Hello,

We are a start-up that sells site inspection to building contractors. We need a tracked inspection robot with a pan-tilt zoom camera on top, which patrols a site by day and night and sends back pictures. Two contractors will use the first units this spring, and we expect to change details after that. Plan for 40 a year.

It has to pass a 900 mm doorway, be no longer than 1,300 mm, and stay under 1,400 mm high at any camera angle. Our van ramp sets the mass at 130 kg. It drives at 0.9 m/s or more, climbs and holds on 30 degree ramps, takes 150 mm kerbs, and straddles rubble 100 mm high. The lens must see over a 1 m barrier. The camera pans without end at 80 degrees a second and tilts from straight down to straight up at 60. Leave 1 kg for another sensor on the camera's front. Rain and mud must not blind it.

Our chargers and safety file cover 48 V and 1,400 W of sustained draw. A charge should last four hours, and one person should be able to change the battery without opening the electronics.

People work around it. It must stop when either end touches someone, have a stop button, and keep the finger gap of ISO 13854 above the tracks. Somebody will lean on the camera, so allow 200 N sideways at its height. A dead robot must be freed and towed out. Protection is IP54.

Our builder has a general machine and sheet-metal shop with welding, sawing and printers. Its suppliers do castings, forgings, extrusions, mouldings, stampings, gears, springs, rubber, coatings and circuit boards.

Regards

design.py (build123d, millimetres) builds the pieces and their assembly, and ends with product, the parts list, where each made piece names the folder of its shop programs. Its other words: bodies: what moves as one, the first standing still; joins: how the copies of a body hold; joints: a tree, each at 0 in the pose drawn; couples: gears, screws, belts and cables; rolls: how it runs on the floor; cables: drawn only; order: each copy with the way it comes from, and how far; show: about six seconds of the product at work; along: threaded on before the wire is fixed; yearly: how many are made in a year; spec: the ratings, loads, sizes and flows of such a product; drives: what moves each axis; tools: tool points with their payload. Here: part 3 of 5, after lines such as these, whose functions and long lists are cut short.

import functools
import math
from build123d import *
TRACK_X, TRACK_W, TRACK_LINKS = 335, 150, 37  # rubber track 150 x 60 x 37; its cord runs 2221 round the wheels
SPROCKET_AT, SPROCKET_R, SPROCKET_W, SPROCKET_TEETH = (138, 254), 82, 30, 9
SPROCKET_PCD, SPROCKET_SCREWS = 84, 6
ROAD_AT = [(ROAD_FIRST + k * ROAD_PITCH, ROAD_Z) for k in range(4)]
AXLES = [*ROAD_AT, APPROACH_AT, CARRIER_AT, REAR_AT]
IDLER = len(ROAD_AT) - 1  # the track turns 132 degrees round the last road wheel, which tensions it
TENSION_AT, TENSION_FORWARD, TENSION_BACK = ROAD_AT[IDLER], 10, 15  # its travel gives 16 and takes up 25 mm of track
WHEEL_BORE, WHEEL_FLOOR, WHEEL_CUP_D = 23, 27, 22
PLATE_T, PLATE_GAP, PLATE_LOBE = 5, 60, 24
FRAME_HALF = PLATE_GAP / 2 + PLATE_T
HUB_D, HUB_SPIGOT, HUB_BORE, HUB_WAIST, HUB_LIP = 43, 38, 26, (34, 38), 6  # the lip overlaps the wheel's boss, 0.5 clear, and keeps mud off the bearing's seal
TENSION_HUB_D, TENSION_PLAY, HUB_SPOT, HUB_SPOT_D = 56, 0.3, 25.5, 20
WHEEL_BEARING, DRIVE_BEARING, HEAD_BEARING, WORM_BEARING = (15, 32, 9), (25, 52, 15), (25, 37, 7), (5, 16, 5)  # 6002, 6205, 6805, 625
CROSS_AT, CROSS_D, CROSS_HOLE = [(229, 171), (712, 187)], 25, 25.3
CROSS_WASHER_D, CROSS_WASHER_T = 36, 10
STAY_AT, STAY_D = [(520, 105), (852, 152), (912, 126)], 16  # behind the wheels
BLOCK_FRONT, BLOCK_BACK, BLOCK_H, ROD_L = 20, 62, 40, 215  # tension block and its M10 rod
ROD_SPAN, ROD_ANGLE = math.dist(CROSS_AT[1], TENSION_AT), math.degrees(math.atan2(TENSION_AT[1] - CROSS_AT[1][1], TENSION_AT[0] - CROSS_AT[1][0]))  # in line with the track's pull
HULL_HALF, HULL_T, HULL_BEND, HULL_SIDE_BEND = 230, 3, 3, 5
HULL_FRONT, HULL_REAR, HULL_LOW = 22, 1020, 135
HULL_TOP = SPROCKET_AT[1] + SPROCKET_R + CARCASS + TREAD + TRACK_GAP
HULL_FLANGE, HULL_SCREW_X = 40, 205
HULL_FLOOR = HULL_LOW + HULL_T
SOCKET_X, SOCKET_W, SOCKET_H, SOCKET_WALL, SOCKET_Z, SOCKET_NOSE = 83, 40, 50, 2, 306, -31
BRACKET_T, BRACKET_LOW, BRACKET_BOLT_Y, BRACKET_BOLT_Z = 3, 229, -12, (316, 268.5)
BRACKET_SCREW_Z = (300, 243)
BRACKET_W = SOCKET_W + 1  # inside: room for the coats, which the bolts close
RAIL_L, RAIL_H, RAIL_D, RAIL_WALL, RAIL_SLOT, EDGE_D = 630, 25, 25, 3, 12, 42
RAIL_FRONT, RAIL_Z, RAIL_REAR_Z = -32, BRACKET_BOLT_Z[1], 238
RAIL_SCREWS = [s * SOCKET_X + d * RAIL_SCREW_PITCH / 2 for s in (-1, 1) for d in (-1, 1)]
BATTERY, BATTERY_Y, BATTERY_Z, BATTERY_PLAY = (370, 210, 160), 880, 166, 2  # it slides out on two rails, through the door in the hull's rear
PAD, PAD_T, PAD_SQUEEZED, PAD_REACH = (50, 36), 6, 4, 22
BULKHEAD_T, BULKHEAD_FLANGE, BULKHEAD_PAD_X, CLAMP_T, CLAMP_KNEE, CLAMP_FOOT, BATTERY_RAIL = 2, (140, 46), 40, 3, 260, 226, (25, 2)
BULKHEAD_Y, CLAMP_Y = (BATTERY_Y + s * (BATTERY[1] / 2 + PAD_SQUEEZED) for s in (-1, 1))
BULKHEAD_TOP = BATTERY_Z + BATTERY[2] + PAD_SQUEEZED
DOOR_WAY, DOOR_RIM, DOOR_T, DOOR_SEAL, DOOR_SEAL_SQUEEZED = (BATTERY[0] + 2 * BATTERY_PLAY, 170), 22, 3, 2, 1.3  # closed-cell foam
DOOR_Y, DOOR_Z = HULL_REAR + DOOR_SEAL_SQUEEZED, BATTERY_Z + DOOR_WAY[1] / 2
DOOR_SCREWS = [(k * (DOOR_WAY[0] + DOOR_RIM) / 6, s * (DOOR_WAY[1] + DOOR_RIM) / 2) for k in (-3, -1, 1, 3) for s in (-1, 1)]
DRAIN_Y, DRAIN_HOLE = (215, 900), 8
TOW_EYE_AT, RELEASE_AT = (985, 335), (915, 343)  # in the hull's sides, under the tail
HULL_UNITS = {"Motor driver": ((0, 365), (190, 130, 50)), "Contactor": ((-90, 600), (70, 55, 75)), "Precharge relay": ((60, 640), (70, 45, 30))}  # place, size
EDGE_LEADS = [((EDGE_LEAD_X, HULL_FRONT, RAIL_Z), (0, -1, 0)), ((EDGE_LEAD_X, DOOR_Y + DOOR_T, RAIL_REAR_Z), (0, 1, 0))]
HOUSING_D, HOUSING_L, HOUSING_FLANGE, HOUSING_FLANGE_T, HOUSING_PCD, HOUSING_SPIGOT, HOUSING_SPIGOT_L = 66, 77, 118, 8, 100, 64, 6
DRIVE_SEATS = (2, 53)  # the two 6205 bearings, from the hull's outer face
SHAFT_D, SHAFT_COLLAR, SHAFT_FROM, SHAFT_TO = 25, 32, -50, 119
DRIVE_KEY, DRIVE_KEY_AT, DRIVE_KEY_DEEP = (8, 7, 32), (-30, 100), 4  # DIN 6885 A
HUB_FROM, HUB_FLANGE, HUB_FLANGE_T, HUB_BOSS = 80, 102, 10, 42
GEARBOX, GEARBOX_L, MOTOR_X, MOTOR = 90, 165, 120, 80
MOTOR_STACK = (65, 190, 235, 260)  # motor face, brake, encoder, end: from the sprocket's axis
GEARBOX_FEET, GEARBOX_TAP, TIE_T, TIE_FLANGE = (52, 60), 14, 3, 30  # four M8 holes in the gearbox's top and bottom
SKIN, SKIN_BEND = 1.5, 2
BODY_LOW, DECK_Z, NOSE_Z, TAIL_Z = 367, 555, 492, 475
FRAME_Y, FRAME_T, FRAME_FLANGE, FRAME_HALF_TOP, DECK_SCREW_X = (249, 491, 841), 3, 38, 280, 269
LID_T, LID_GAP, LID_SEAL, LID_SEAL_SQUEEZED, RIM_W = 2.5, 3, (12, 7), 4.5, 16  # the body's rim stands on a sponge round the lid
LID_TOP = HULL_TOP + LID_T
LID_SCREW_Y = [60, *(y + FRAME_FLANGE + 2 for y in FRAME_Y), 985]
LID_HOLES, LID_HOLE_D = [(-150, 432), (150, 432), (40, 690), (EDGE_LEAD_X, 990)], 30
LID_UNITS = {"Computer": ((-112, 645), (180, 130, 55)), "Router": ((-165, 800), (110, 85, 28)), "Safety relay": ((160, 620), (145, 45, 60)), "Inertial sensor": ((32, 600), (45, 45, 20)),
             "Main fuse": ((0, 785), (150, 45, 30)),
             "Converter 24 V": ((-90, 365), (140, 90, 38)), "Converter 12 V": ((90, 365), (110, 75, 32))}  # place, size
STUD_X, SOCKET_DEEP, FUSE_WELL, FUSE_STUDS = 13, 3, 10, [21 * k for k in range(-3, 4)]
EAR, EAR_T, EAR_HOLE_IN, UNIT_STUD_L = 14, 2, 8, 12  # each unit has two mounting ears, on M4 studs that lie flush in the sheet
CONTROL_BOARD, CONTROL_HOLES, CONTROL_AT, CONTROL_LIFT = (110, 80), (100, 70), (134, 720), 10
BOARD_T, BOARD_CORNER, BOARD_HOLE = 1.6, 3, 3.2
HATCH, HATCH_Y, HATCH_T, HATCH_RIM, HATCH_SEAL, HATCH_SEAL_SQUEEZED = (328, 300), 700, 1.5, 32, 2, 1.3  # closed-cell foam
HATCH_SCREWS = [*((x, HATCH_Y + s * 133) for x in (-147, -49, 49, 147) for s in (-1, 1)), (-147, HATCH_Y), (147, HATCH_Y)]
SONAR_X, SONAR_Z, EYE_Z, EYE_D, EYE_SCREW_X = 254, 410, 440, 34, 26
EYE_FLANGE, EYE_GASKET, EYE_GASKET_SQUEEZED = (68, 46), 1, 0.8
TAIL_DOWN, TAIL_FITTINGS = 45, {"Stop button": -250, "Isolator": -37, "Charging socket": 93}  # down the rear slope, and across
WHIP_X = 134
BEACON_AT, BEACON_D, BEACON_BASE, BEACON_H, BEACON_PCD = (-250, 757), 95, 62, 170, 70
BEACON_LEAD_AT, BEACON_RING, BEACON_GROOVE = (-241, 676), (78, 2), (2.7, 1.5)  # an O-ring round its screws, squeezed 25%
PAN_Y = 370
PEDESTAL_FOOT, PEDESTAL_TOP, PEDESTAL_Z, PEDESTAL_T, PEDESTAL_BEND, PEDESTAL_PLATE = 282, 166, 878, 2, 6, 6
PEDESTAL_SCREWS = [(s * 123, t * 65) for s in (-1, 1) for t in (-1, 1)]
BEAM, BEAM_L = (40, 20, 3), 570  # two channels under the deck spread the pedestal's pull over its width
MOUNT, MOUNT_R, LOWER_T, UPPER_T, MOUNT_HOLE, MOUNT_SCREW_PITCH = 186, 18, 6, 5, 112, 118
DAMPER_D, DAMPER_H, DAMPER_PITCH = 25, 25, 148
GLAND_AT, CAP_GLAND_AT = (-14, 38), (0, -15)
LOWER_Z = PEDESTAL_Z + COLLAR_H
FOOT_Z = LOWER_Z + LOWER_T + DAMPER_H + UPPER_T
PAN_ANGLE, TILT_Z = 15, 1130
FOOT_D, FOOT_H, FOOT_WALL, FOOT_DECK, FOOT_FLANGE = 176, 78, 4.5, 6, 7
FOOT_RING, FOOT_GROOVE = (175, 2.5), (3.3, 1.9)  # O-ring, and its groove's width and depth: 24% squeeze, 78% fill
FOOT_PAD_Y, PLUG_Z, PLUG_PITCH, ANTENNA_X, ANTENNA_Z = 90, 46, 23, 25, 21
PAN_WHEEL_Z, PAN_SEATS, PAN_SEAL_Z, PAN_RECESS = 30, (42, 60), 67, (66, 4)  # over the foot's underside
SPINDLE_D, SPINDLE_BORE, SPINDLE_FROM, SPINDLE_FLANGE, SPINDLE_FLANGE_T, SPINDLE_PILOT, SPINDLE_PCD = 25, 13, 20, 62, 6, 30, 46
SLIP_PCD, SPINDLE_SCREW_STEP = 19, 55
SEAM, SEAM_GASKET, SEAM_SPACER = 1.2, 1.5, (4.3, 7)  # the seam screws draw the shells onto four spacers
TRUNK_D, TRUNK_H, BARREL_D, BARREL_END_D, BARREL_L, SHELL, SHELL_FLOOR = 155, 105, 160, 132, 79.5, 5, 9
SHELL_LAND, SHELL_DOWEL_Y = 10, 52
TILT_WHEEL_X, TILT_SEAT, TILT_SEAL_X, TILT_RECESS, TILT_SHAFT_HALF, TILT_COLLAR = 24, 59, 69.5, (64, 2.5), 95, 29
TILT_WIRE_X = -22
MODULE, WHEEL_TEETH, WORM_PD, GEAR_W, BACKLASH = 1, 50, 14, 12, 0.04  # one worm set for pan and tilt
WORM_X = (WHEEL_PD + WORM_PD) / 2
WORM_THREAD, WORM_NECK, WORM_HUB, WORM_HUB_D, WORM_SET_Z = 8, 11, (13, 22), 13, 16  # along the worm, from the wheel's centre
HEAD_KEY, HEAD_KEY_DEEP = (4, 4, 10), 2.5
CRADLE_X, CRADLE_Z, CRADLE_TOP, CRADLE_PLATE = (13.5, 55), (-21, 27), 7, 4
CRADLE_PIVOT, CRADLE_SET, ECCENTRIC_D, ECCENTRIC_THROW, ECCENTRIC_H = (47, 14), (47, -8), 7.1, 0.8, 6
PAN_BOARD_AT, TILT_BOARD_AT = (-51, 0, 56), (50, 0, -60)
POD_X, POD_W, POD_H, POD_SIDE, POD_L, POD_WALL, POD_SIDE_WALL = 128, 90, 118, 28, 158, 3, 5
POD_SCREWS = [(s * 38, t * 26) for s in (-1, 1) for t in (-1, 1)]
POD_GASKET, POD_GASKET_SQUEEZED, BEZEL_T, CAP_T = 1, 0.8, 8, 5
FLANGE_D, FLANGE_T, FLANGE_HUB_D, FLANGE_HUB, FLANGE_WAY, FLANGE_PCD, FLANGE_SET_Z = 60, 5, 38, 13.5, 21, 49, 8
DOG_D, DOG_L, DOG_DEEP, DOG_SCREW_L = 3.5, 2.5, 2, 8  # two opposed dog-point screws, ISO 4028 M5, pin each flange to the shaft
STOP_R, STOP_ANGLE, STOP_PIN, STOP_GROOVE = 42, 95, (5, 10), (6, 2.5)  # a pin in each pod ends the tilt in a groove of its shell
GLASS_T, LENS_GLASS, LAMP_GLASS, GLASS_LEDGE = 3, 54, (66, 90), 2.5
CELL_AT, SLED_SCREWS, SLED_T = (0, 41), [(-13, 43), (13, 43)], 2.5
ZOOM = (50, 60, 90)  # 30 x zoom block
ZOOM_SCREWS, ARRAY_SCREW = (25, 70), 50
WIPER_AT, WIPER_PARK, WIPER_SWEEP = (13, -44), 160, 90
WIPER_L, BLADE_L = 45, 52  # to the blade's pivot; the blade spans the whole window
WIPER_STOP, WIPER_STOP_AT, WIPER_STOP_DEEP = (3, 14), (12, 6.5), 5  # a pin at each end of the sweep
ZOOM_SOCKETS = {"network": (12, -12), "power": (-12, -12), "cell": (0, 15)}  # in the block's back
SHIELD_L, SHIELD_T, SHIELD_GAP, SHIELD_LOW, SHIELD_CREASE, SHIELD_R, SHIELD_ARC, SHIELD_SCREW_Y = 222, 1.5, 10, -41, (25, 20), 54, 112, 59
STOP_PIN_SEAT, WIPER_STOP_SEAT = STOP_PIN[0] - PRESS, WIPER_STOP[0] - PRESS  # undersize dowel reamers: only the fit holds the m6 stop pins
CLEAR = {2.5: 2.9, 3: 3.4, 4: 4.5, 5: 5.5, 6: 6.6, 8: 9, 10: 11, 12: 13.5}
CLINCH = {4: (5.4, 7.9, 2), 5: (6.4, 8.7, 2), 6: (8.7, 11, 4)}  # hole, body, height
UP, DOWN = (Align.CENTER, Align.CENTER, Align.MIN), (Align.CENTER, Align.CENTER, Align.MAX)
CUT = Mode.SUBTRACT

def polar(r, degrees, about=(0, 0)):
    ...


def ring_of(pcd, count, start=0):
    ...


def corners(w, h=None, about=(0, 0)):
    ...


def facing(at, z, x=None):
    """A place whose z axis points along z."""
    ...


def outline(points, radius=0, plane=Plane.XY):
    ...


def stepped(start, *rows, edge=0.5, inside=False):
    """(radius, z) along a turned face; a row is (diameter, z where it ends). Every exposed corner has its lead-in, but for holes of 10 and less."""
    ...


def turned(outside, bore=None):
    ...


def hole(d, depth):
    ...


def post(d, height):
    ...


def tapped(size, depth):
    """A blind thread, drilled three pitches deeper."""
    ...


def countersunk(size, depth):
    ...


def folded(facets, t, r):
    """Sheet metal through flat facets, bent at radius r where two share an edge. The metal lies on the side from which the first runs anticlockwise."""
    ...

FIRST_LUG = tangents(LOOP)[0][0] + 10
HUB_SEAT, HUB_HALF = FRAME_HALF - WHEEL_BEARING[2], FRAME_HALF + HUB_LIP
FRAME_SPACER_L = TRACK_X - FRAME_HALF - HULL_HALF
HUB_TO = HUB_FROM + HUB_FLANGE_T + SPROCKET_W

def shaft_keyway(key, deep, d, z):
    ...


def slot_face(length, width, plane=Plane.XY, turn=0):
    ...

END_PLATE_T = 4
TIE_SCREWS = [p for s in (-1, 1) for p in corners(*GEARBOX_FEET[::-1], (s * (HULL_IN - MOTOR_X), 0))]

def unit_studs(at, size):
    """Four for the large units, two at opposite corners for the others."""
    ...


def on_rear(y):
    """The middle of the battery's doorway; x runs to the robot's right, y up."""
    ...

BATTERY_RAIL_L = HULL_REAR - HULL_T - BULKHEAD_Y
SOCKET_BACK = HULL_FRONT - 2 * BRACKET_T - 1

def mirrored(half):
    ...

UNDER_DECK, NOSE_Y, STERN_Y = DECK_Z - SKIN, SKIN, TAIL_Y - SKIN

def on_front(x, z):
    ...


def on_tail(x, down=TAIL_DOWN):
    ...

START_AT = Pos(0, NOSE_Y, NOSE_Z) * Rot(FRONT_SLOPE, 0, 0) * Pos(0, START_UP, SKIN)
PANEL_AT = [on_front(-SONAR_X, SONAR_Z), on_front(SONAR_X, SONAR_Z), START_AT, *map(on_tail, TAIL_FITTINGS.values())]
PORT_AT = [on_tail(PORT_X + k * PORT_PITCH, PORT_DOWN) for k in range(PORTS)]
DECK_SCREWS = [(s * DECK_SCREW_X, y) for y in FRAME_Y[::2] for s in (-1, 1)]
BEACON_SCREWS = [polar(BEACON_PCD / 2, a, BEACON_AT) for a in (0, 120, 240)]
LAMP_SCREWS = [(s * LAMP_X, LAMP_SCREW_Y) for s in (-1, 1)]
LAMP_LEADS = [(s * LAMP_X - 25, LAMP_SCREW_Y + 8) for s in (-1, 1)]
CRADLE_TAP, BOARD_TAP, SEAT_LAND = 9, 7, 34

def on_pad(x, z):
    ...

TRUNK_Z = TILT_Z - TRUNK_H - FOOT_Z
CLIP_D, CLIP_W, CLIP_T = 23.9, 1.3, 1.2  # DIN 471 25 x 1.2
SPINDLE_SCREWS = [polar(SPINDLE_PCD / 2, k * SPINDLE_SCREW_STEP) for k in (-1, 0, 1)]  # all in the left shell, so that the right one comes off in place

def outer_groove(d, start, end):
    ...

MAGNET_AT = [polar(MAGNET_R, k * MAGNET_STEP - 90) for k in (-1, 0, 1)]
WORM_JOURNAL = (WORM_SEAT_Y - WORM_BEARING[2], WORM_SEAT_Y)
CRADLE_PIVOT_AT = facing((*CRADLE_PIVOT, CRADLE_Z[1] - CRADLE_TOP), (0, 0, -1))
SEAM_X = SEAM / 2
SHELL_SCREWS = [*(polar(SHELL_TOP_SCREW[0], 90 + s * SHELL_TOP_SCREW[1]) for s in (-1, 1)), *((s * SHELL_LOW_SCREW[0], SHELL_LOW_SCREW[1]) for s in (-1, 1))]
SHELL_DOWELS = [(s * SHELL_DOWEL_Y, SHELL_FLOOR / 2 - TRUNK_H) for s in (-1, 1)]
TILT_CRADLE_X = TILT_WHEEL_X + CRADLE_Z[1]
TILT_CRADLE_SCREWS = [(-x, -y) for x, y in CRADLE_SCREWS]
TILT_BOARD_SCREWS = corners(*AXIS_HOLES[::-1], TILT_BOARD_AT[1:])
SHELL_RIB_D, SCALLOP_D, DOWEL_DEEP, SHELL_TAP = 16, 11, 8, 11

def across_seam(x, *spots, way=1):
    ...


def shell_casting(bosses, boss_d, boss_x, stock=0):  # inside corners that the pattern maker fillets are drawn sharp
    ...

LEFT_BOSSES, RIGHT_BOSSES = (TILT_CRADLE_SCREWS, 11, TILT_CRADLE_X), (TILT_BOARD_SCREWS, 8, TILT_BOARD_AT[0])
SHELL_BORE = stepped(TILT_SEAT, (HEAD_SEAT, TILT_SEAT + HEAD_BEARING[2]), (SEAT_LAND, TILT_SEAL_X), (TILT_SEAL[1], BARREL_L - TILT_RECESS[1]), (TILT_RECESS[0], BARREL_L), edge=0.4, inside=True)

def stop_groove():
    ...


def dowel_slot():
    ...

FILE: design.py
def shell(bosses):
    """What both halves have machined."""
    with BuildPart() as part:
        add(shell_casting(*bosses))
        revolve(outline([(TILT_SEAT, 0), *[p[::-1] for p in SHELL_BORE], (BARREL_L, 0)]), Axis.X, mode=CUT)
        extrude(stop_groove(), STOP_GROOVE[1], dir=(-1, 0, 0), mode=CUT)
        with across_seam(BARREL_L, *SHELL_SCREWS[:2]):
            hole(SCALLOP_D, BARREL_L - SHELL_LAND)
        with across_seam(SEAM_X, *SHELL_DOWELS, way=-1):
            hole(4, DOWEL_DEEP)
        with Locations(facing((0, 0, -TRUNK_H), (0, 0, -1))):
            hole(SPINDLE_PILOT, SHELL_FLOOR + 2)
    return part.part


def make_left_shell():
    with BuildPart() as part:
        add(shell(LEFT_BOSSES))
        with Locations(*[facing((*p, -TRUNK_H), (0, 0, -1)) for p in SPINDLE_SCREWS]):
            hole(5, SHELL_FLOOR + 2)
        with across_seam(SEAM_X, *SHELL_SCREWS[:2], way=-1):
            hole(4, SHELL_LAND)
        with across_seam(SEAM_X, *SHELL_SCREWS[2:], way=-1):
            tapped(4, SHELL_TAP)
        with across_seam(TILT_CRADLE_X, *TILT_CRADLE_SCREWS, way=-1):
            tapped(5, CRADLE_TAP)
    return part.part


def make_right_shell():
    with BuildPart() as part:
        add(shell(RIGHT_BOSSES))
        extrude(dowel_slot(), DOWEL_DEEP, dir=(1, 0, 0), mode=CUT)
        with across_seam(BARREL_L, *SHELL_SCREWS[2:]):
            hole(SCALLOP_D, BARREL_L - SHELL_LAND)
        with across_seam(SHELL_LAND, *SHELL_SCREWS):
            hole(CLEAR[4], SHELL_LAND)
        with across_seam(TILT_BOARD_AT[0], *TILT_BOARD_SCREWS, way=-1):
            tapped(3, BOARD_TAP)
    return part.part


def make_shell_gasket():
    """In the head's y and z; open at the spindle's pilot."""
    with BuildPart() as part:
        with BuildSketch():
            Circle(BARREL_D / 2)
            Rectangle(TRUNK_D, TRUNK_H, align=(Align.CENTER, Align.MAX))
            with BuildSketch(mode=CUT):
                Circle(BARREL_D / 2 - SHELL)
                Rectangle(TRUNK_D - 2 * SHELL, TRUNK_H - SHELL_FLOOR, align=(Align.CENTER, Align.MAX))
                with Locations(*SHELL_SCREWS):
                    Circle(SHELL_RIB_D / 2 - 1, mode=CUT)
            with Locations(*SHELL_SCREWS):
                Circle(SEAM_SPACER[1] / 2 + 0.15, mode=CUT)
            with Locations(*SHELL_DOWELS):
                Circle(2.1, mode=CUT)
            with Locations((0, -TRUNK_H)):
                Rectangle(SPINDLE_PILOT + 1, 3 * SHELL_FLOOR, mode=CUT)
        extrude(amount=SEAM_GASKET)
    return part.part


TILT_SHOULDER = TILT_WHEEL_X - GEAR_W / 2
# both inner rings slide on, so that a shell comes off with its bearing; a circlip behind the left one locates the shaft while the right shell is off
TILT_SHAFT_PROFILE = (stepped(-TILT_SHAFT_HALF, (SPINDLE_D - 0.03, -TILT_SEAT), (TILT_COLLAR, TILT_SHOULDER), (SPINDLE_D - 0.03, TILT_SHAFT_HALF)),
                      stepped(-TILT_SHAFT_HALF, (SPINDLE_BORE, TILT_SHAFT_HALF), inside=True))
FLANGE_X = POD_X - POD_W / 2
TILT_CLIP_GROOVE = (CLIP_D, TILT_SEAT + HEAD_BEARING[2], TILT_SEAT + HEAD_BEARING[2] + CLIP_W)
TILT_WIRE_D, TILT_WIRE_SINK = 12, 15
TILT_WIRE_AT = facing((0, TILT_COLLAR / 2, TILT_WIRE_X), (0, 1, 0))
DOG_HOLES = [facing((side * SPINDLE_D / 2, 0, s * (FLANGE_X + FLANGE_SET_Z)), (side, 0, 0)) for side in (-1, 1) for s in (-1, 1)]


def make_tilt_shaft():
    """Along z, which runs to the robot's left; x points forward, y down."""
    with BuildPart() as part:
        turned(*TILT_SHAFT_PROFILE)
        outer_groove(*TILT_CLIP_GROOVE)
        shaft_keyway(HEAD_KEY, HEAD_KEY_DEEP, SPINDLE_D, TILT_WHEEL_X)
        with Locations(*DOG_HOLES):
            hole(DOG_D, DOG_DEEP)
        with Locations(TILT_WIRE_AT):
            hole(TILT_WIRE_D, TILT_COLLAR / 2)
            Cone(0, TILT_WIRE_SINK / 2, TILT_WIRE_SINK / 2, align=DOWN, mode=CUT)
    return part.part


FLANGE_PROFILE = (stepped(-FLANGE_T, (FLANGE_D, 0), (FLANGE_HUB_D - 0.1, FLANGE_HUB)), stepped(-FLANGE_T, (SPINDLE_D, TILT_SHAFT_HALF - FLANGE_X), (FLANGE_WAY, FLANGE_HUB), inside=True))
FLANGE_SET_AT = [facing((s * FLANGE_HUB_D / 2, 0, FLANGE_SET_Z), (s, 0, 0)) for s in (-1, 1)]


def make_tilt_flange():
    """z = 0 lies on the pod's wall; the shaft's end stops in the bore."""
    with BuildPart() as part:
        turned(*FLANGE_PROFILE)
        with Locations(*[facing((*p, -FLANGE_T), (0, 0, -1)) for p in ring_of(FLANGE_PCD, 4, 45)]):
            countersunk(4, FLANGE_T)
        with Locations(*FLANGE_SET_AT):
            hole(5, FLANGE_HUB_D / 2)
    return part.part


# ================================================================ camera and lamp: x across, y up, z forward
def pod_face(wall=0, side=0):
    w, h = POD_W / 2 - side, POD_H / 2 - wall
    with BuildSketch() as sketch:
        with BuildLine():
            for s in (-1, 1):
                Line((s * w, -POD_SIDE), (s * w, POD_SIDE))
                ThreePointArc((-w, s * POD_SIDE), (0, s * h), (w, s * POD_SIDE))
        make_face()
        fillet(sketch.vertices(), 12)
    return sketch.sketch


def pod_section():
    with BuildSketch() as sketch:
        add(pod_face())
        add(pod_face(POD_WALL, POD_SIDE_WALL), mode=CUT)
        with Locations(*POD_SCREWS):
            Circle(4)
    return sketch.sketch


POD_TAP, STOP_PIN_AT = 11, facing((-POD_W / 2, 0, STOP_R), (-1, 0, 0))


def make_pod():
    """The tilt flange lies on the -x wall."""
    with BuildPart() as part:
        extrude(pod_section(), POD_L / 2, both=True)
        with Locations(*[facing((*p, s * POD_L / 2), (0, 0, s)) for p in POD_SCREWS for s in (-1, 1)]):
            tapped(3, POD_TAP)
        with Locations(facing((-POD_W / 2, 0, 0), (-1, 0, 0))):
            hole(FLANGE_HUB_D, POD_SIDE_WALL)
            with Locations(*ring_of(FLANGE_PCD, 4, 45)):
                hole(4, POD_SIDE_WALL)
        with Locations(STOP_PIN_AT):
            hole(STOP_PIN_SEAT, POD_SIDE_WALL)
        with Locations(*[facing((POD_W / 2, 0, s * SHIELD_SCREW_Y), (1, 0, 0)) for s in (-1, 1)]):
            hole(4, POD_SIDE_WALL)
    return part.part


def make_pod_gasket():
    with BuildPart() as part:
        with BuildSketch():
            add(pod_section())
            with Locations(*POD_SCREWS):
                Circle(CLEAR[3] / 2, mode=CUT)
        extrude(amount=POD_GASKET)
    return part.part


def make_pod_cap():
    with BuildPart() as part:
        extrude(pod_face(), CAP_T)
        with Locations(*[(*p, CAP_T) for p in POD_SCREWS]):
            hole(CLEAR[3], CAP_T)
    return part.part


BEZEL_SINK, BEZEL_TAP, CELL_D = (6, 3.5), 5, 6
EXTRA_SCREWS = [(-26, 40), (26, 40)]  # blind M4 holes for another sensor, above the wiper's sweep


def bezel():
    extrude(pod_face(), BEZEL_T)
    with Locations(*[(*p, BEZEL_T) for p in POD_SCREWS]):
        hole(CLEAR[3], BEZEL_T)
        hole(*BEZEL_SINK)


WIPER_STOPS = [tuple((Pos(*WIPER_AT) * Rot(0, 0, a) * Pos(WIPER_STOP_AT[0], s * WIPER_STOP_AT[1])).position)[:2] for s, a in ((1, WIPER_PARK), (-1, WIPER_PARK - WIPER_SWEEP))]


def make_camera_bezel():
    with BuildPart() as part:
        bezel()
        with Locations((0, 0, BEZEL_T)):
            hole(LENS_GLASS + 0.4, GLASS_T)
            hole(LENS_GLASS - 2 * GLASS_LEDGE, BEZEL_T)
        with Locations((*CELL_AT, BEZEL_T)):
            hole(CELL_D + 0.1, BEZEL_T)
        with Locations((*WIPER_AT, BEZEL_T)):
            hole(8, BEZEL_T)  # M8 for the wiper motor's nose
        with Locations(*[(*p, BEZEL_T) for p in WIPER_STOPS]):
            hole(WIPER_STOP_SEAT, WIPER_STOP_DEEP)
            hole(WIPER_STOP[0] - 0.1, WIPER_STOP_DEEP + 1)
        with Locations(*[(*p, BEZEL_T) for p in EXTRA_SCREWS]):
            tapped(4, 4.5)
        with Locations(*[facing((*p, 0), (0, 0, -1)) for p in SLED_SCREWS]):
            tapped(3, BEZEL_TAP)
    return part.part


def lamp_window(grow, z=0):
    return slot_face(LAMP_GLASS[1] + 2 * grow, LAMP_GLASS[0] + 2 * grow, Plane.XY.offset(z), 90)


def make_lamp_bezel():
    with BuildPart() as part:
        bezel()
        extrude(lamp_window(0.2, BEZEL_T), -GLASS_T, mode=CUT)
        extrude(lamp_window(-GLASS_LEDGE), BEZEL_T, mode=CUT)
        with Locations(*[facing((0, s * ARRAY_SCREW, 0), (0, 0, -1)) for s in (-1, 1)]):
            tapped(3, BEZEL_TAP)
    return part.part


def make_lamp_glass():
    with BuildPart() as part:
        extrude(lamp_window(0), GLASS_T)
    return part.part


ARRAY_BACK = 8
ARRAY_LEDS = [(x, (k - (n - 1) / 2) * 19.5) for x, n in ((-17.5, 3), (0, 4), (17.5, 3)) for k in range(n)]


def make_lamp_array():
    """Ten infrared LEDs under their lenses, on a metal board with two feet."""
    with BuildPart() as part:
        extrude(slot_face(2 * ARRAY_SCREW + 8, 62, Plane.XY.offset(-ARRAY_BACK), 90), 2)
        with Locations(*[(*p, 2 - ARRAY_BACK) for p in ARRAY_LEDS]):
            Cone(6, 9, 10, align=UP)
        with Locations(*[(*p, 12 - ARRAY_BACK) for p in ARRAY_LEDS]):
            Cone(2.5, 7.5, 4, align=DOWN, mode=CUT)
        with Locations(*[(0, s * ARRAY_SCREW) for s in (-1, 1)]):
            Cylinder(3.5, ARRAY_BACK - 1, align=DOWN)
            hole(CLEAR[3], ARRAY_BACK)
    return part.part


def make_camera_sled():
    w, y, top = ZOOM[0] / 2 - 5, ZOOM[1] / 2 + SLED_T, SLED_SCREWS[0][1] + 5
    with BuildPart() as part:
        folded([[(-w, y, -SLED_T), (-w, y, -85), (w, y, -85), (w, y, -SLED_T)], [(-w, y, -SLED_T), (w, y, -SLED_T), (w, top, -SLED_T), (-w, top, -SLED_T)]], SLED_T, SLED_T)
        with Locations(*SLED_SCREWS):
            hole(CLEAR[3], SLED_T)
        with Locations((CELL_AT[0], CELL_AT[1] + 1.5)):
            hole(5.5, SLED_T)  # for the daylight sensor's lead
        with Locations(*[facing((0, y, -z), (0, 1, 0)) for z in ZOOM_SCREWS]):
            hole(CLEAR[3], SLED_T)
    return part.part


ZOOM_BACK = 4 - ZOOM[2]


def make_zoom_block():
    with BuildPart() as part:
        with Locations((0, 0, -3)):
            Box(*ZOOM[:2], ZOOM[2] - 7, align=DOWN)
        turned(stepped(-3, (46, 4)), stepped(-3, (0, 1), (38, 4), edge=0))
        with Locations(*[facing((0, ZOOM[1] / 2, -z), (0, 1, 0)) for z in ZOOM_SCREWS]):
            hole(3, 6)
        with Locations(*[(*p, ZOOM_BACK) for p in ZOOM_SOCKETS.values()]):
            Box(9, 4, 2 * SOCKET_DEEP, mode=CUT)  # for small keyed plugs, which pass the tilt shaft's bore
    return part.part


def make_wiper_motor():
    with BuildPart() as part:
        turned(stepped(-40, (15, -18), (16, 0), (8, BEZEL_T), edge=0.3), stepped(-40, (0, -10), (5.1, BEZEL_T), edge=0))
    return part.part


WIPER_LIFT, WIPER_T, BLADE_H, BLADE_W, HOLDER_T = 6, 3, 3, 5, 1.5
WIPER_HUB, WIPER_FLATS, WIPER_SEAT, WIPER_FIT = (12, 5), 3.5, 1.5, 0.2  # a hub under the arm takes the stall torque from two flats, and the nut holds it on the shaft's shoulder
BLADE_PIN, BLADE_PIN_HEAD, BLADE_PIN_PLAY = (2, 8), (3.5, 1.2), 0.3  # a rivet, set just down to the holder's cheeks
WIPER_PRESS = 0.75  # the glass takes up the pivot's play and bends the arm, a leaf spring of 1.35 N/mm, by the rest: 12 N a metre of blade


def make_wiper_shaft():
    with BuildPart() as part:
        turned(stepped(-9.9, (5, BEZEL_T + WIPER_LIFT + WIPER_SEAT), (3, BEZEL_T + WIPER_LIFT + WIPER_T + 3), edge=0.2))
        with Locations(*[(0, s * (WIPER_FLATS + 2) / 2, BEZEL_T + WIPER_LIFT - WIPER_HUB[1] - 0.5) for s in (-1, 1)]):
            Box(5, 2, 10, align=UP, mode=CUT)
    return part.part


def make_wiper_arm():
    root = WIPER_STOP_AT[1] - WIPER_STOP[0] / 2
    with BuildPart() as part:
        with BuildSketch():
            Circle(8)
            add(outline([(0, -root), (14, -root), (24, -BLADE_W / 2), (WIPER_L, -BLADE_W / 2), (WIPER_L, BLADE_W / 2), (24, BLADE_W / 2), (14, root), (0, root)]))
            Circle(1.6, mode=CUT)
        extrude(amount=WIPER_T)
        Cylinder(WIPER_HUB[0] / 2, WIPER_HUB[1], align=DOWN)
        with BuildSketch(Plane.XY.offset(WIPER_SEAT)):
            Circle((5 + WIPER_FIT) / 2)
            Rectangle(WIPER_HUB[0], WIPER_FLATS + WIPER_FIT, mode=Mode.INTERSECT)
        extrude(amount=-WIPER_SEAT - WIPER_HUB[1], mode=CUT)
        with Locations(Pos(WIPER_L, 0, WIPER_T / 2) * Rot(90, 0, 0)):
            Cylinder(2.3, BLADE_W)
            Cylinder((BLADE_PIN[0] + BLADE_PIN_PLAY) / 2, BLADE_W, mode=CUT)
    return part.part


def make_blade_holder():
    """It rocks on a pin at its middle, so that the lip presses evenly; z = 0 is the blade's back."""
    pivot = WIPER_LIFT + WIPER_T / 2 - BLADE_H
    with BuildPart() as part:
        Box(BLADE_L, BLADE_W, HOLDER_T, align=UP)
        with BuildSketch(Plane.XZ):
            Rectangle(5, pivot, align=(Align.CENTER, Align.MIN))
            with Locations((0, pivot)):
                Circle(2.5)
                Circle((BLADE_PIN[0] + BLADE_PIN_PLAY) / 2, mode=CUT)
        extrude(amount=BLADE_PIN[1] / 2, both=True)
        with Locations((0, 0, HOLDER_T)):
            Box(8, BLADE_W + 0.3, 8, align=UP, mode=CUT)
    return part.part


def dome(d, height):
    with BuildPart() as part:
        with BuildSketch(Plane.XZ):
            with BuildLine():
                TangentArc((0, height), (d / 2, 0), tangent=(1, 0))
                Polyline((d / 2, 0), (0, 0), (0, height))
            make_face()
        revolve(axis=Axis.Z)
    return part.part


def make_blade_pin():
    (d, grip), (head, height) = BLADE_PIN, BLADE_PIN_HEAD
    with BuildPart() as part:
        Cylinder(d / 2, grip, align=DOWN)
        with Locations(Pos(), Pos(0, 0, -grip) * FLIP):
            add(dome(head, height))
    return part.part


def make_wiper_blade():
    with BuildPart() as part:
        extrude(outline(mirrored([(BLADE_W / 2, 0), (BLADE_W / 2, -1), (0.8, -1.4), (0.3, -BLADE_H - WIPER_PRESS)]), plane=Plane.YZ), BLADE_L / 2, both=True)
    return part.part


def make_sunshield():
    """Its wall stands off the pod's +x side; a crease and a rolled arch follow."""
    x, (high, crease), flat = POD_W / 2 + SHIELD_GAP, SHIELD_CREASE, 3
    knee = (x - SHIELD_T, high)
    crown = polar(flat, 90 + crease, polar(SHIELD_T - SHIELD_R, crease, knee))

    def edge(out):
        a, b = [polar(SHIELD_T + out, crease * f, knee) for f in (0, 0.5, 1)], [polar(SHIELD_R + out, crease + SHIELD_ARC * f, crown) for f in (0, 0.5, 1)]
        return (x + out, SHIELD_LOW), a, b, polar(flat, 90 + crease + SHIELD_ARC, b[2])

    with BuildPart() as part:
        with BuildSketch():
            with BuildLine():
                for low, a, b, lip in (edge(0), edge(SHIELD_T)):
                    Line(low, a[0])
                    ThreePointArc(*a)
                    Line(a[2], b[0])
                    ThreePointArc(*b)
                    Line(b[2], lip)
                for k in (0, 3):
                    Line(edge(0)[k], edge(SHIELD_T)[k])
            make_face()
        extrude(amount=SHIELD_L / 2, both=True)
        with Locations(*[facing((x + SHIELD_T, 0, s * SHIELD_SCREW_Y), (1, 0, 0)) for s in (-1, 1)]):
            hole(CLEAR[4], SHIELD_T)
    return part.part


# ================================================================ standard parts
def hexagon(across, height, mode=Mode.ADD, z=0):
    extrude(outline(ring_of(across / math.cos(math.pi / 6), 6), plane=Plane.XY.offset(z)), height, mode=mode)


@functools.cache
def make_screw(name):
    kind, size = name.split()
    d, length = (float(v) for v in size[1:].split("x"))
    key = {2.5: 2, 3: 2.5, 4: 3, 5: 4, 6: 5, 8: 6, 10: 8, 12: 10}[d]
    shank = [(0.4 * d, -length), (d / 2, 0.1 * d - length)]
    with BuildPart() as part:
        if kind == "ISO4762":
            r = {2.5: 4.5, 3: 5.5, 4: 7, 5: 8.5, 6: 10, 8: 13}[d] / 2
            turned([*shank, (d / 2, 0), (r, 0), (r, 0.9 * d), (0.9 * r, d)])
            hexagon(key, -0.55 * d, CUT, d)
        elif kind == "ISO7380":
            r, h = {3: 5.7, 4: 7.6, 5: 9.5, 6: 10.5, 8: 14}[d] / 2, 0.55 * d
            turned([*shank, (d / 2, 0), (r, 0), (r, 0.15 * h), (0.9 * r, 0.4 * h), (0.7 * r, 0.75 * h), (0.45 * r, h)])
            hexagon(0.6 * d, -0.6 * h, CUT, h)
        elif kind == "ISO10642":
            turned([*shank, (d / 2, -0.62 * d), (1.12 * d, 0)])
            hexagon(0.6 * d, -0.4 * d, CUT)
        elif kind == "ISO4017":
            turned([*shank, (d / 2, 0)])
            hexagon({6: 10, 8: 13, 12: 18}[d], {6: 4, 8: 5.3, 12: 7.5}[d])
        else:
            turned([*shank, (d / 2, 0)])
            if kind == "ISO4026":
                hexagon(d / 2, -0.4 * d, CUT)
    return part.part


def make_dog_screw():
    """The point's end lies on z = 0."""
    with BuildPart() as part:
        turned(stepped(0, (DOG_D, DOG_L), (5, DOG_SCREW_L), edge=0.3))
        hexagon(2.5, -2, CUT, DOG_SCREW_L)
    return part.part


def make_nut(d, across, height):
    with BuildPart() as part:
        hexagon(across, height)
        Cylinder(d / 2, height, align=UP, mode=CUT)
    return part.part


def make_lock_nut(d, across, height, overall):
    with BuildPart() as part:
        hexagon(across, height)
        post(0.9 * across, overall)
        Cylinder(d / 2, overall, align=UP, mode=CUT)
    return part.part


def make_o_ring(bore, cord):
    with BuildPart() as part:
        Torus((bore + cord) / 2, cord / 2)
    return part.part


def make_ring(bore, outside, height, edge=0, bore_edge=0):
    with BuildPart() as part:
        turned(stepped(0, (outside, height), edge=edge))
        if bore:
            Cylinder(bore / 2, height, align=UP, mode=CUT)
        if bore_edge:
            chamfer(part.edges().filter_by(GeomType.CIRCLE).sort_by(SortBy.RADIUS)[:2], bore_edge)
    return part.part


def make_outer_ring(bearing):
    d, outside, width = bearing
    return make_ring(d + 0.32 * (outside - d) + 0.1, outside, width, 0.3)


def make_inner_ring(bearing):
    d, outside, width = bearing
    return make_ring(d, d + 0.32 * (outside - d), width, bore_edge=0.3)


def make_clinch_nut(d):
    with BuildPart() as part:
        turned(stepped(-0.9, (CLINCH[d][0], 0), CLINCH[d][1:], edge=0), stepped(-0.9, (d, CLINCH[d][2]), edge=0))
    return part.part


def make_shaft_seal(seal):
    """The air side lies on z = 0."""
    r, big, w = seal[0] / 2, seal[1] / 2, seal[2]
    with BuildPart() as part:
        revolve(outline([(big - 0.5, 0), (big, 0.7), (big, w - 0.7), (big - 0.5, w), (big - 2, w), (big - 2, 2), (r + 2.3, 2), (r + 2.3, w - 0.5), (r + 1.5, w - 0.5), (r, 0.72 * w), (r + 1.4, 2), (r, 0.7), (r, 0.3), (r + 1.5, 0)], plane=Plane.XZ), Axis.Z)
    return part.part


def make_circlip(bore, outside, t):
    with BuildPart() as part:
        add(make_ring(bore, outside, t))
        Box(outside, 0.16 * bore, t, align=(Align.MAX, Align.CENTER, Align.MIN), mode=CUT)
    return part.part


def make_key(key):
    with BuildPart() as part:
        extrude(slot_face(key[2], key[0]), key[1])
    return part.part


def make_grommet(panel_hole, bore, t, lip=2):
    with BuildPart() as part:
        turned(stepped(-t - 2, (panel_hole + lip, -t), (panel_hole, 0), (panel_hole + 4, 2), edge=0), stepped(-t - 2, (bore, 2), edge=0.4, inside=True))
    return part.part


def make_gland():
    with BuildPart() as part:
        turned([(8, -8), (8, 0), (7.6, 0), (7.6, 5.5), (10.6, 5.5), (10.6, 19), (10, 21), (7.6, 25)])
        hexagon(19, 3.5)
        Cylinder(5, 60, mode=CUT)
    return part.part


# ================================================================ where each copy stands; of two sides, the right (-x) comes first
SIDES = (-1, 1)
FLIP = Rot(180, 0, 0)


def in_track(s, at, x=0):
    return facing((s * TRACK_X + x, *at), (1, 0, 0))


def ends(places, distance):
    return [at * turn * Pos(0, 0, distance) for at in places for turn in (Pos(), FLIP)]


def spread(places, spots, z=0, turn=Pos()):
    return [at * Pos(*p, z) * turn for at in places for p in spots]


def lifted(places, z, turn=Pos()):
    return spread(places, [(0, 0)], z, turn)


def flat(spots, z, turn=Pos()):
    return spread([Pos()], spots, z, turn)


AXLE_AT = [in_track(s, at) for s in SIDES for at in AXLES]
ROAD_AXLES, ROLLER_AXLES = ([at for k, at in enumerate(AXLE_AT) if (k % len(AXLES) < len(ROAD_AT)) == road] for road in (True, False))
CROSS_BOLTS = [facing((s * (TRACK_X + FRAME_HALF), *at), (s, 0, 0)) for s in SIDES for at in CROSS_AT]
STAYS = [in_track(s, at) for s in SIDES for at in STAY_AT]

TENSION_HUBS = [in_track(s, TENSION_AT) * Rot(0, 0, ROD_ANGLE) for s in SIDES]
RODS = [at * facing((0, 0, 0), (1, 0, 0)) for at in TENSION_HUBS]
DRIVES = [facing((s * HULL_HALF, *SPROCKET_AT), (s, 0, 0)) for s in SIDES]
SHAFTS = [at * Rot(0, 0, s * FIRST_LUG) for s, at in zip(SIDES, DRIVES)]
BRACKETS = [facing((s * SOCKET_X, HULL_FRONT, z), (0, -1, 0)) for s in SIDES for z in BRACKET_SCREW_Z]
SOCKET_BOLTS = [facing((s * SOCKET_X, BRACKET_BOLT_Y, z), (-1, 0, 0)) for s in SIDES for z in BRACKET_BOLT_Z]
RAILS = [facing((0, RAIL_FRONT, RAIL_Z), (0, -1, 0)), facing((0, DOOR_Y + DOOR_T, RAIL_REAR_Z), (0, 1, 0))]
PAD_AT = [facing((s * x, y, z), toward) for x, y, z, toward in ((2 * BULKHEAD_PAD_X, BULKHEAD_Y, DOOR_Z, (0, 1, 0)), (BULKHEAD_PAD_X, BULKHEAD_Y + PAD_SQUEEZED + PAD_REACH, BULKHEAD_TOP, (0, 0, -1)),
                                                                (SOCKET_X, CLAMP_Y, (CLAMP_KNEE + BULKHEAD_TOP) / 2, (0, -1, 0)), (SOCKET_X, CLAMP_Y - PAD_SQUEEZED - PAD_REACH, BULKHEAD_TOP, (0, 0, -1))) for s in SIDES]
TOW_EYES, RELEASE = [facing((s * HULL_HALF, *TOW_EYE_AT), (s, 0, 0)) for s in SIDES], facing((HULL_HALF, *RELEASE_AT), (1, 0, 0))
TIE = Pos(0, SPROCKET_AT[0], SPROCKET_AT[1] + GEARBOX / 2)
LID_SCREWS = [(s * HULL_SCREW_X, y) for y in LID_SCREW_Y for s in SIDES]
HULL_STUDS, LID_STUDS = ([p for at, size in units.values() for p in unit_studs(at, size)] for units in (HULL_UNITS, LID_UNITS))
LAMPS = flat(LAMP_SCREWS, DECK_Z)
MAST, FOOT = Pos(0, PAN_Y, 0), Pos(0, PAN_Y, FOOT_Z)
PAN = FOOT * Rot(0, 0, PAN_ANGLE)
TILT = PAN * Pos(0, 0, TILT_Z - FOOT_Z)
TILT_SHAFT = TILT * facing((0, 0, 0), (1, 0, 0), (0, -1, 0))
WORM_DRIVES = [FOOT * Pos(0, 0, PAN_WHEEL_Z), TILT_SHAFT * Pos(0, 0, TILT_WHEEL_X)]
WORM_WHEELS = [PAN * Pos(0, 0, PAN_WHEEL_Z), WORM_DRIVES[1]]
WORM_AXES = [at * facing((WORM_X, 0, 0), (0, 1, 0)) for at in WORM_DRIVES]
WORMS = [WORM_AXES[0] * Rot(0, 0, -PAN_ANGLE * WHEEL_TEETH), WORM_AXES[1]]
KEYWAY = facing((0, 0, 0), (1, 0, 0), (0, 0, 1))
HEAD_BEARINGS = [*[PAN * Pos(0, 0, z) for z in PAN_SEATS], *ends([TILT_SHAFT], TILT_SEAT)[::-1]]
AXIS_BOARDS = [FOOT * facing(PAN_BOARD_AT, (0, 0, -1)), TILT * facing((-TILT_BOARD_AT[0], *TILT_BOARD_AT[1:]), (1, 0, 0), (0, 0, 1))]
FLANGES = [TILT * facing((s * FLANGE_X, 0, 0), (s, 0, 0), (0, -1, 0)) for s in SIDES]
PODS = [TILT * facing((s * POD_X, 0, 0), (0, -1, 0)) for s in SIDES]
POD_TUBES = [PODS[0] * Rot(0, 180, 0), PODS[1]]
POD_FACE = POD_L / 2 + POD_GASKET_SQUEEZED
CAMERA, LAMP_HEAD = lifted(PODS, POD_FACE)
CAPS = [at * FLIP * Pos(0, 0, POD_FACE) for at in PODS]
SHIELD_SCREWS = [at * facing((POD_W / 2, 0, s * SHIELD_SCREW_Y), (1, 0, 0)) for at in POD_TUBES for s in SIDES]
WIPER = CAMERA * Pos(*WIPER_AT) * Rot(0, 0, WIPER_PARK)
BLADE, BLADE_PIVOT = WIPER * Pos(WIPER_L, 0, BEZEL_T + BLADE_H), WIPER * facing((WIPER_L, 0, BEZEL_T + WIPER_LIFT + WIPER_T / 2), (0, 1, 0))

PLACES = {
    "Track": [in_track(s, (0, 0)) for s in SIDES],
    "Side plate": [in_track(s, (0, 0), s * out * (FRAME_HALF - PLATE_T / 2) - PLATE_T / 2) for s in SIDES for out in (-1, 1)],
    "Wheel hub": [at for k, at in enumerate(AXLE_AT) if k % len(AXLES) != IDLER],
    "Tension hub": TENSION_HUBS,
    "Axle": AXLE_AT,
    "Wheel bearing outer": ends(AXLE_AT, HUB_SEAT),
    "Wheel bearing inner": ends(AXLE_AT, HUB_SEAT),
    "Road wheel": ends(ROAD_AXLES, FRAME_HALF),
    "Roller": ends(ROLLER_AXLES, FRAME_HALF),
    "Wheel screw": ends(AXLE_AT, FRAME_HALF + WHEEL_FLOOR),
    "Plate stay": STAYS,
    "Stay screw": ends(STAYS, FRAME_HALF),
    "Plate spacer": [in_track(s, CROSS_AT[0]) for s in SIDES],
    "Frame spacer": [in_track(s, at, -s * (FRAME_HALF + FRAME_SPACER_L / 2)) for s in SIDES for at in CROSS_AT],
    "Tension block": [in_track(s, CROSS_AT[1]) * Rot(0, 0, ROD_ANGLE) for s in SIDES],
    "Tension rod": lifted(RODS, -HUB_BORE / 2),
    "Tension nut": [at * Pos(0, 0, BLOCK_BACK - ROD_SPAN + k * 8.4) for at in RODS for k in (0, 1)],
    "Rod nut": lifted(RODS, -HUB_SPOT, FLIP),
    "Cross bar": [facing((0, *at), (1, 0, 0)) for at in CROSS_AT],
    "Cross washer": CROSS_BOLTS,
    "Cross bolt": lifted(CROSS_BOLTS, CROSS_WASHER_T),
    "Drive housing": DRIVES,
    "Housing screw": spread(DRIVES, ring_of(HOUSING_PCD, 4, 45), HOUSING_FLANGE_T),
    "Drive bearing outer": [at * Pos(0, 0, z) for at in DRIVES for z in DRIVE_SEATS],
    "Drive bearing inner": [at * Pos(0, 0, z) for at in DRIVES for z in DRIVE_SEATS],
    "Housing circlip": lifted(DRIVES, DRIVE_SEATS[0] - 2),
    "Drive seal": lifted(DRIVES, HOUSING_L - 0.5, FLIP),
    "Drive shaft": SHAFTS,
    "Drive key": [at * Pos(SHAFT_D / 2 - DRIVE_KEY_DEEP, 0, z) * KEYWAY for at in SHAFTS for z in DRIVE_KEY_AT],
    "Seal sleeve": SHAFTS,
    "Sprocket hub": SHAFTS,
    "Sprocket": lifted(SHAFTS, HUB_FROM + HUB_FLANGE_T),
    "Sprocket plate": lifted(SHAFTS, HUB_TO),
    "Sprocket screw": spread(SHAFTS, ring_of(SPROCKET_PCD, SPROCKET_SCREWS), HUB_TO + END_PLATE_T),
    "End screw": lifted(SHAFTS, HUB_TO + END_PLATE_T),
    "Gearbox": lifted(DRIVES, -HULL_T),
    "Gearbox output": lifted(SHAFTS, -HULL_T),
    **{name: [at * Pos(0, 0, -HULL_T) * facing((y, 0, -MOTOR_X), (1, 0, 0), (0, s, 0)) for s, at in zip(SIDES, DRIVES)] for name, y in zip(("Motor rotor", "Drive motor", "Motor brake", "Motor encoder"), (0, *MOTOR_STACK))},
    "Gearbox tie": [TIE],
    "Tie screw": spread([TIE], TIE_SCREWS, TIE_T),
    **{name: [Pos()] for name in ("Hull pan", "Right hull side", "Left hull side", "Body top", "Right body side", "Left body side")},
    "Bulkhead": [Pos(0, BULKHEAD_Y, 0)],
    "Battery rail": [facing((s * (DOOR_WAY[0] / 2 + BATTERY_RAIL[1]), BULKHEAD_Y + BATTERY_RAIL_L / 2, BATTERY_Z - BATTERY_RAIL[1]), (0, s, 0), (-s, 0, 0)) for s in SIDES],
    "Drain valve": flat([(0, y) for y in DRAIN_Y], HULL_LOW, FLIP),
    "Tow eye": TOW_EYES,
    "Eye nut": lifted(TOW_EYES, -HULL_T, FLIP),
    "Brake release": [RELEASE],
    "Release nut": lifted([RELEASE], -HULL_T, FLIP),
    "Clinch nut M6": [*lifted(BRACKETS, -HULL_T, FLIP), *flat(LID_SCREWS, HULL_TOP - HULL_T, FLIP), *flat(DECK_SCREWS, UNDER_DECK - FRAME_T, FLIP)],
    "Clinch nut M5": [*spread([on_rear(HULL_REAR).location], DOOR_SCREWS, -HULL_T, FLIP), *spread(RAILS[1:], [(x, 0) for x in RAIL_SCREWS], -DOOR_T - CLAMP_T, FLIP)],
    "Battery pad": lifted(PAD_AT, (PAD_SQUEEZED - PAD_T) / 2),
    "Battery": flat([(0, BATTERY_Y)], BATTERY_Z),
    "Battery clamp": flat([(s * SOCKET_X, 0) for s in SIDES], 0),
    "Battery door": [on_rear(DOOR_Y).location],
    "Door gasket": [on_rear(DOOR_Y - DOOR_SEAL).location],
    "Door screw": spread([on_rear(DOOR_Y).location], DOOR_SCREWS, DOOR_T),
    **{name: flat([at], HULL_FLOOR) for name, (at, size) in HULL_UNITS.items()},
    **{name: flat([at], LID_TOP) for name, (at, size) in LID_UNITS.items()},
    "Unit stud": flat(HULL_STUDS, HULL_LOW) + flat(LID_STUDS, HULL_TOP),
    "Unit nut": flat(HULL_STUDS, HULL_FLOOR + EAR_T) + flat(LID_STUDS, LID_TOP + EAR_T),
    "Bumper bracket": flat([(s * SOCKET_X, HULL_FRONT) for s in SIDES], 0),
    "Bracket screw": lifted(BRACKETS, BRACKET_T),
    "Socket": [facing((s * SOCKET_X, SOCKET_BACK, SOCKET_Z), (0, -1, 0)) for s in SIDES],
    "Bumper arm": [facing((s * SOCKET_X, SOCKET_BACK, RAIL_Z), (0, -1, 0)) for s in SIDES],
    "Socket sleeve": lifted(SOCKET_BOLTS[::2], SOCKET_WALL - SOCKET_W / 2),
    "Socket washer": lifted(SOCKET_BOLTS, BRACKET_W / 2 + BRACKET_T),
    "Socket bolt": lifted(SOCKET_BOLTS, BRACKET_W / 2 + BRACKET_T + 1.6),
    "Socket nut": lifted(SOCKET_BOLTS, -BRACKET_W / 2 - BRACKET_T, FLIP),
    "Bumper rail": RAILS,
    "Rail screw": spread(RAILS, [(x, 0) for x in RAIL_SCREWS], RAIL_WALL),
    "Safety edge": RAILS,
    "Hull grommet": [facing(*lead) for lead in EDGE_LEADS],
    "Hull lid": [Pos(0, 0, HULL_TOP)],
    "Lid seal": [Pos(0, 0, LID_TOP + LID_SEAL_SQUEEZED / 2)],
    "Body rim": [Pos(0, 0, LID_TOP + LID_SEAL_SQUEEZED + SKIN / 2) * Rot(0, a, 0) for a in (180, 0)],
    "Hull seal": [Pos(0, (HULL_FRONT + HULL_REAR) / 2, HULL_TOP)],
    "Lid grommet": flat(LID_HOLES, LID_TOP),
    "Lid screw": [Pos(x, y, LID_TOP + FRAME_T * (y in LID_SCREW_Y[1:-1])) for x, y in LID_SCREWS],
    "Deck frame": flat([(0, y) for y in FRAME_Y], 0),
    "Standoff": flat(corners(*CONTROL_HOLES, CONTROL_AT), LID_TOP),
    "Control board": flat([CONTROL_AT], LID_TOP + CONTROL_LIFT),
    "Control screw": flat(corners(*CONTROL_HOLES, CONTROL_AT), HULL_TOP, FLIP) + flat(corners(*CONTROL_HOLES, CONTROL_AT), LID_TOP + CONTROL_LIFT + BOARD_T),
    "Deck washer": flat(DECK_SCREWS, DECK_Z),
    "Deck screw": flat(DECK_SCREWS, DECK_Z + 1.6),
    "Clinch nut M4": flat(HATCH_SCREWS, UNDER_DECK, FLIP),
    "Hatch gasket": [Pos(0, HATCH_Y, DECK_Z - (HATCH_SEAL - HATCH_SEAL_SQUEEZED) / 2)],
    "Hatch": [Pos(0, HATCH_Y, DECK_Z + HATCH_SEAL_SQUEEZED)],
    "Hatch screw": flat(HATCH_SCREWS, DECK_Z + HATCH_SEAL_SQUEEZED + HATCH_T),
    "Sonar": PANEL_AT[:2],
    "Start button": [START_AT],
    **{name: [on_tail(x)] for name, x in TAIL_FITTINGS.items()},
    "Panel nut": lifted(PANEL_AT, -SKIN, FLIP),
    "Port cap": PORT_AT,
    "Whip": [on_tail(WHIP_X)],
    "Front camera": [on_front(0, EYE_Z)],
    "Camera gasket": lifted([on_front(0, EYE_Z)], -SKIN - EYE_GASKET_SQUEEZED / 2),
    "Camera screw": [on_front(s * EYE_SCREW_X, EYE_Z) for s in SIDES],
    **{name: LAMPS for name in ("Light bar", "Light reflector", "Light lens")},
    "Light screw": lifted(LAMPS, -SKIN, FLIP),
    "Whip nut": lifted([on_tail(WHIP_X)], -SKIN, FLIP),
    **{name: flat([BEACON_AT], DECK_Z) for name in ("Beacon base", "Beacon dome")},
    "Beacon ring": flat([BEACON_AT], DECK_Z + BEACON_GROOVE[1] / 2),
    "Beacon screw": flat(BEACON_SCREWS, UNDER_DECK, FLIP),
    "Deck grommet": flat([BEACON_LEAD_AT, *LAMP_LEADS], DECK_Z),
    "Pedestal grommet": [MAST * Pos(0, 0, DECK_Z)],
    "Deck beam": spread([MAST], [(0, y) for x, y in PEDESTAL_SCREWS[:2]], UNDER_DECK),
    "Pedestal half": [MAST * Pos(0, 0, DECK_Z) * Rot(0, 0, a) for a in (0, 180)],
    "Pedestal ring": [MAST * Pos(0, 0, DECK_Z)],
    "Pedestal cap": [MAST * Pos(0, 0, PEDESTAL_Z - PEDESTAL_PLATE)],
    "Pedestal screw": spread([MAST], PEDESTAL_SCREWS, UNDER_DECK - BEAM[2], FLIP),
    "Mount collar": [MAST * Pos(0, 0, PEDESTAL_Z)],
    "Mount spacer": spread([MAST], corners(MOUNT_SCREW_PITCH), PEDESTAL_Z),
    "Lower mount plate": [MAST * Pos(0, 0, LOWER_Z)],
    "Mount screw": spread([MAST], corners(MOUNT_SCREW_PITCH), LOWER_Z + LOWER_T),
    "Damper": spread([MAST], corners(DAMPER_PITCH), LOWER_Z + LOWER_T + DAMPER_H / 2),
    "Damper screw": spread([MAST], corners(DAMPER_PITCH), LOWER_Z, FLIP),
    "Upper mount plate": lifted([FOOT], -UPPER_T),
    "Gland": spread([FOOT], [GLAND_AT]) + spread([MAST], [CAP_GLAND_AT], PEDESTAL_Z),
    "Head foot": [FOOT],
    "Foot ring": lifted([FOOT], FOOT_GROOVE[1] / 2),
    "Foot washer": spread([FOOT], corners(DAMPER_PITCH), FOOT_FLANGE),
    "Foot screw": spread([FOOT], corners(DAMPER_PITCH), FOOT_FLANGE + 1.6),
    "Head connector": [FOOT * on_pad(0, PLUG_Z)],
    "Connector screw": spread([FOOT * on_pad(0, PLUG_Z)], corners(PLUG_PITCH), 3),
    "Thin antenna": [FOOT * on_pad(-ANTENNA_X, ANTENNA_Z)],
    "Flat antenna": [FOOT * on_pad(ANTENNA_X, ANTENNA_Z)],
    "Head bearing outer": HEAD_BEARINGS,
    "Head bearing inner": HEAD_BEARINGS,
    "Pan seal": lifted([FOOT], FOOT_H - PAN_RECESS[1], FLIP),
    "Pan spindle": [PAN],
    "Spindle screw": spread([PAN], SPINDLE_SCREWS, TRUNK_Z - SPINDLE_FLANGE_T, FLIP),
    "Pan sleeve": lifted(WORM_WHEELS[:1], GEAR_W / 2),
    "Tilt sleeve": lifted(WORM_WHEELS[1:], GEAR_W / 2),
    "Spindle circlip": [*lifted(WORM_WHEELS[:1], -GEAR_W / 2 - CLIP_T), *lifted(HEAD_BEARINGS[3:], HEAD_BEARING[2])],
    "Slip ring": lifted([PAN], SPINDLE_FROM),
    "Slip ring stem": lifted([FOOT], SPINDLE_FROM),
    "Slip ring screw": spread([PAN], ring_of(SLIP_PCD, 3, 60), SPINDLE_FROM - 2.5, FLIP),
    "Stem grommet": lifted(WORM_DRIVES[:1], CRADLE_Z[0]),
    "Worm wheel": WORM_WHEELS,
    "Head key": [at * Pos(SPINDLE_D / 2 - HEAD_KEY_DEEP, 0, 0) * KEYWAY for at in WORM_WHEELS],
    "Magnet": spread(WORM_WHEELS, MAGNET_AT, -GEAR_W / 2),
    "Worm cradle": WORM_DRIVES,
    "Cradle pivot": [at * CRADLE_PIVOT_AT for at in WORM_DRIVES],
    "Cradle eccentric": spread(WORM_DRIVES, [(CRADLE_SET[0], CRADLE_SET[1] + ECCENTRIC_THROW)], CRADLE_Z[1] - CRADLE_TOP, FLIP),
    "Cradle screw": spread(WORM_DRIVES, [CRADLE_SET], CRADLE_Z[1] - CRADLE_TOP - ECCENTRIC_H, FLIP),
    "Worm": WORMS,
    "Worm set screw": [at * facing((6, 0, WORM_SET_Z), (1, 0, 0)) for at in WORMS],
    "Worm nut": lifted(WORMS, WORM_JOURNAL[0], FLIP),
    "Worm bearing outer": lifted(WORM_AXES, WORM_JOURNAL[0]),
    "Worm bearing inner": lifted(WORM_AXES, WORM_JOURNAL[0]),
    "Cradle circlip": lifted(WORM_AXES, WORM_JOURNAL[0] - 1),
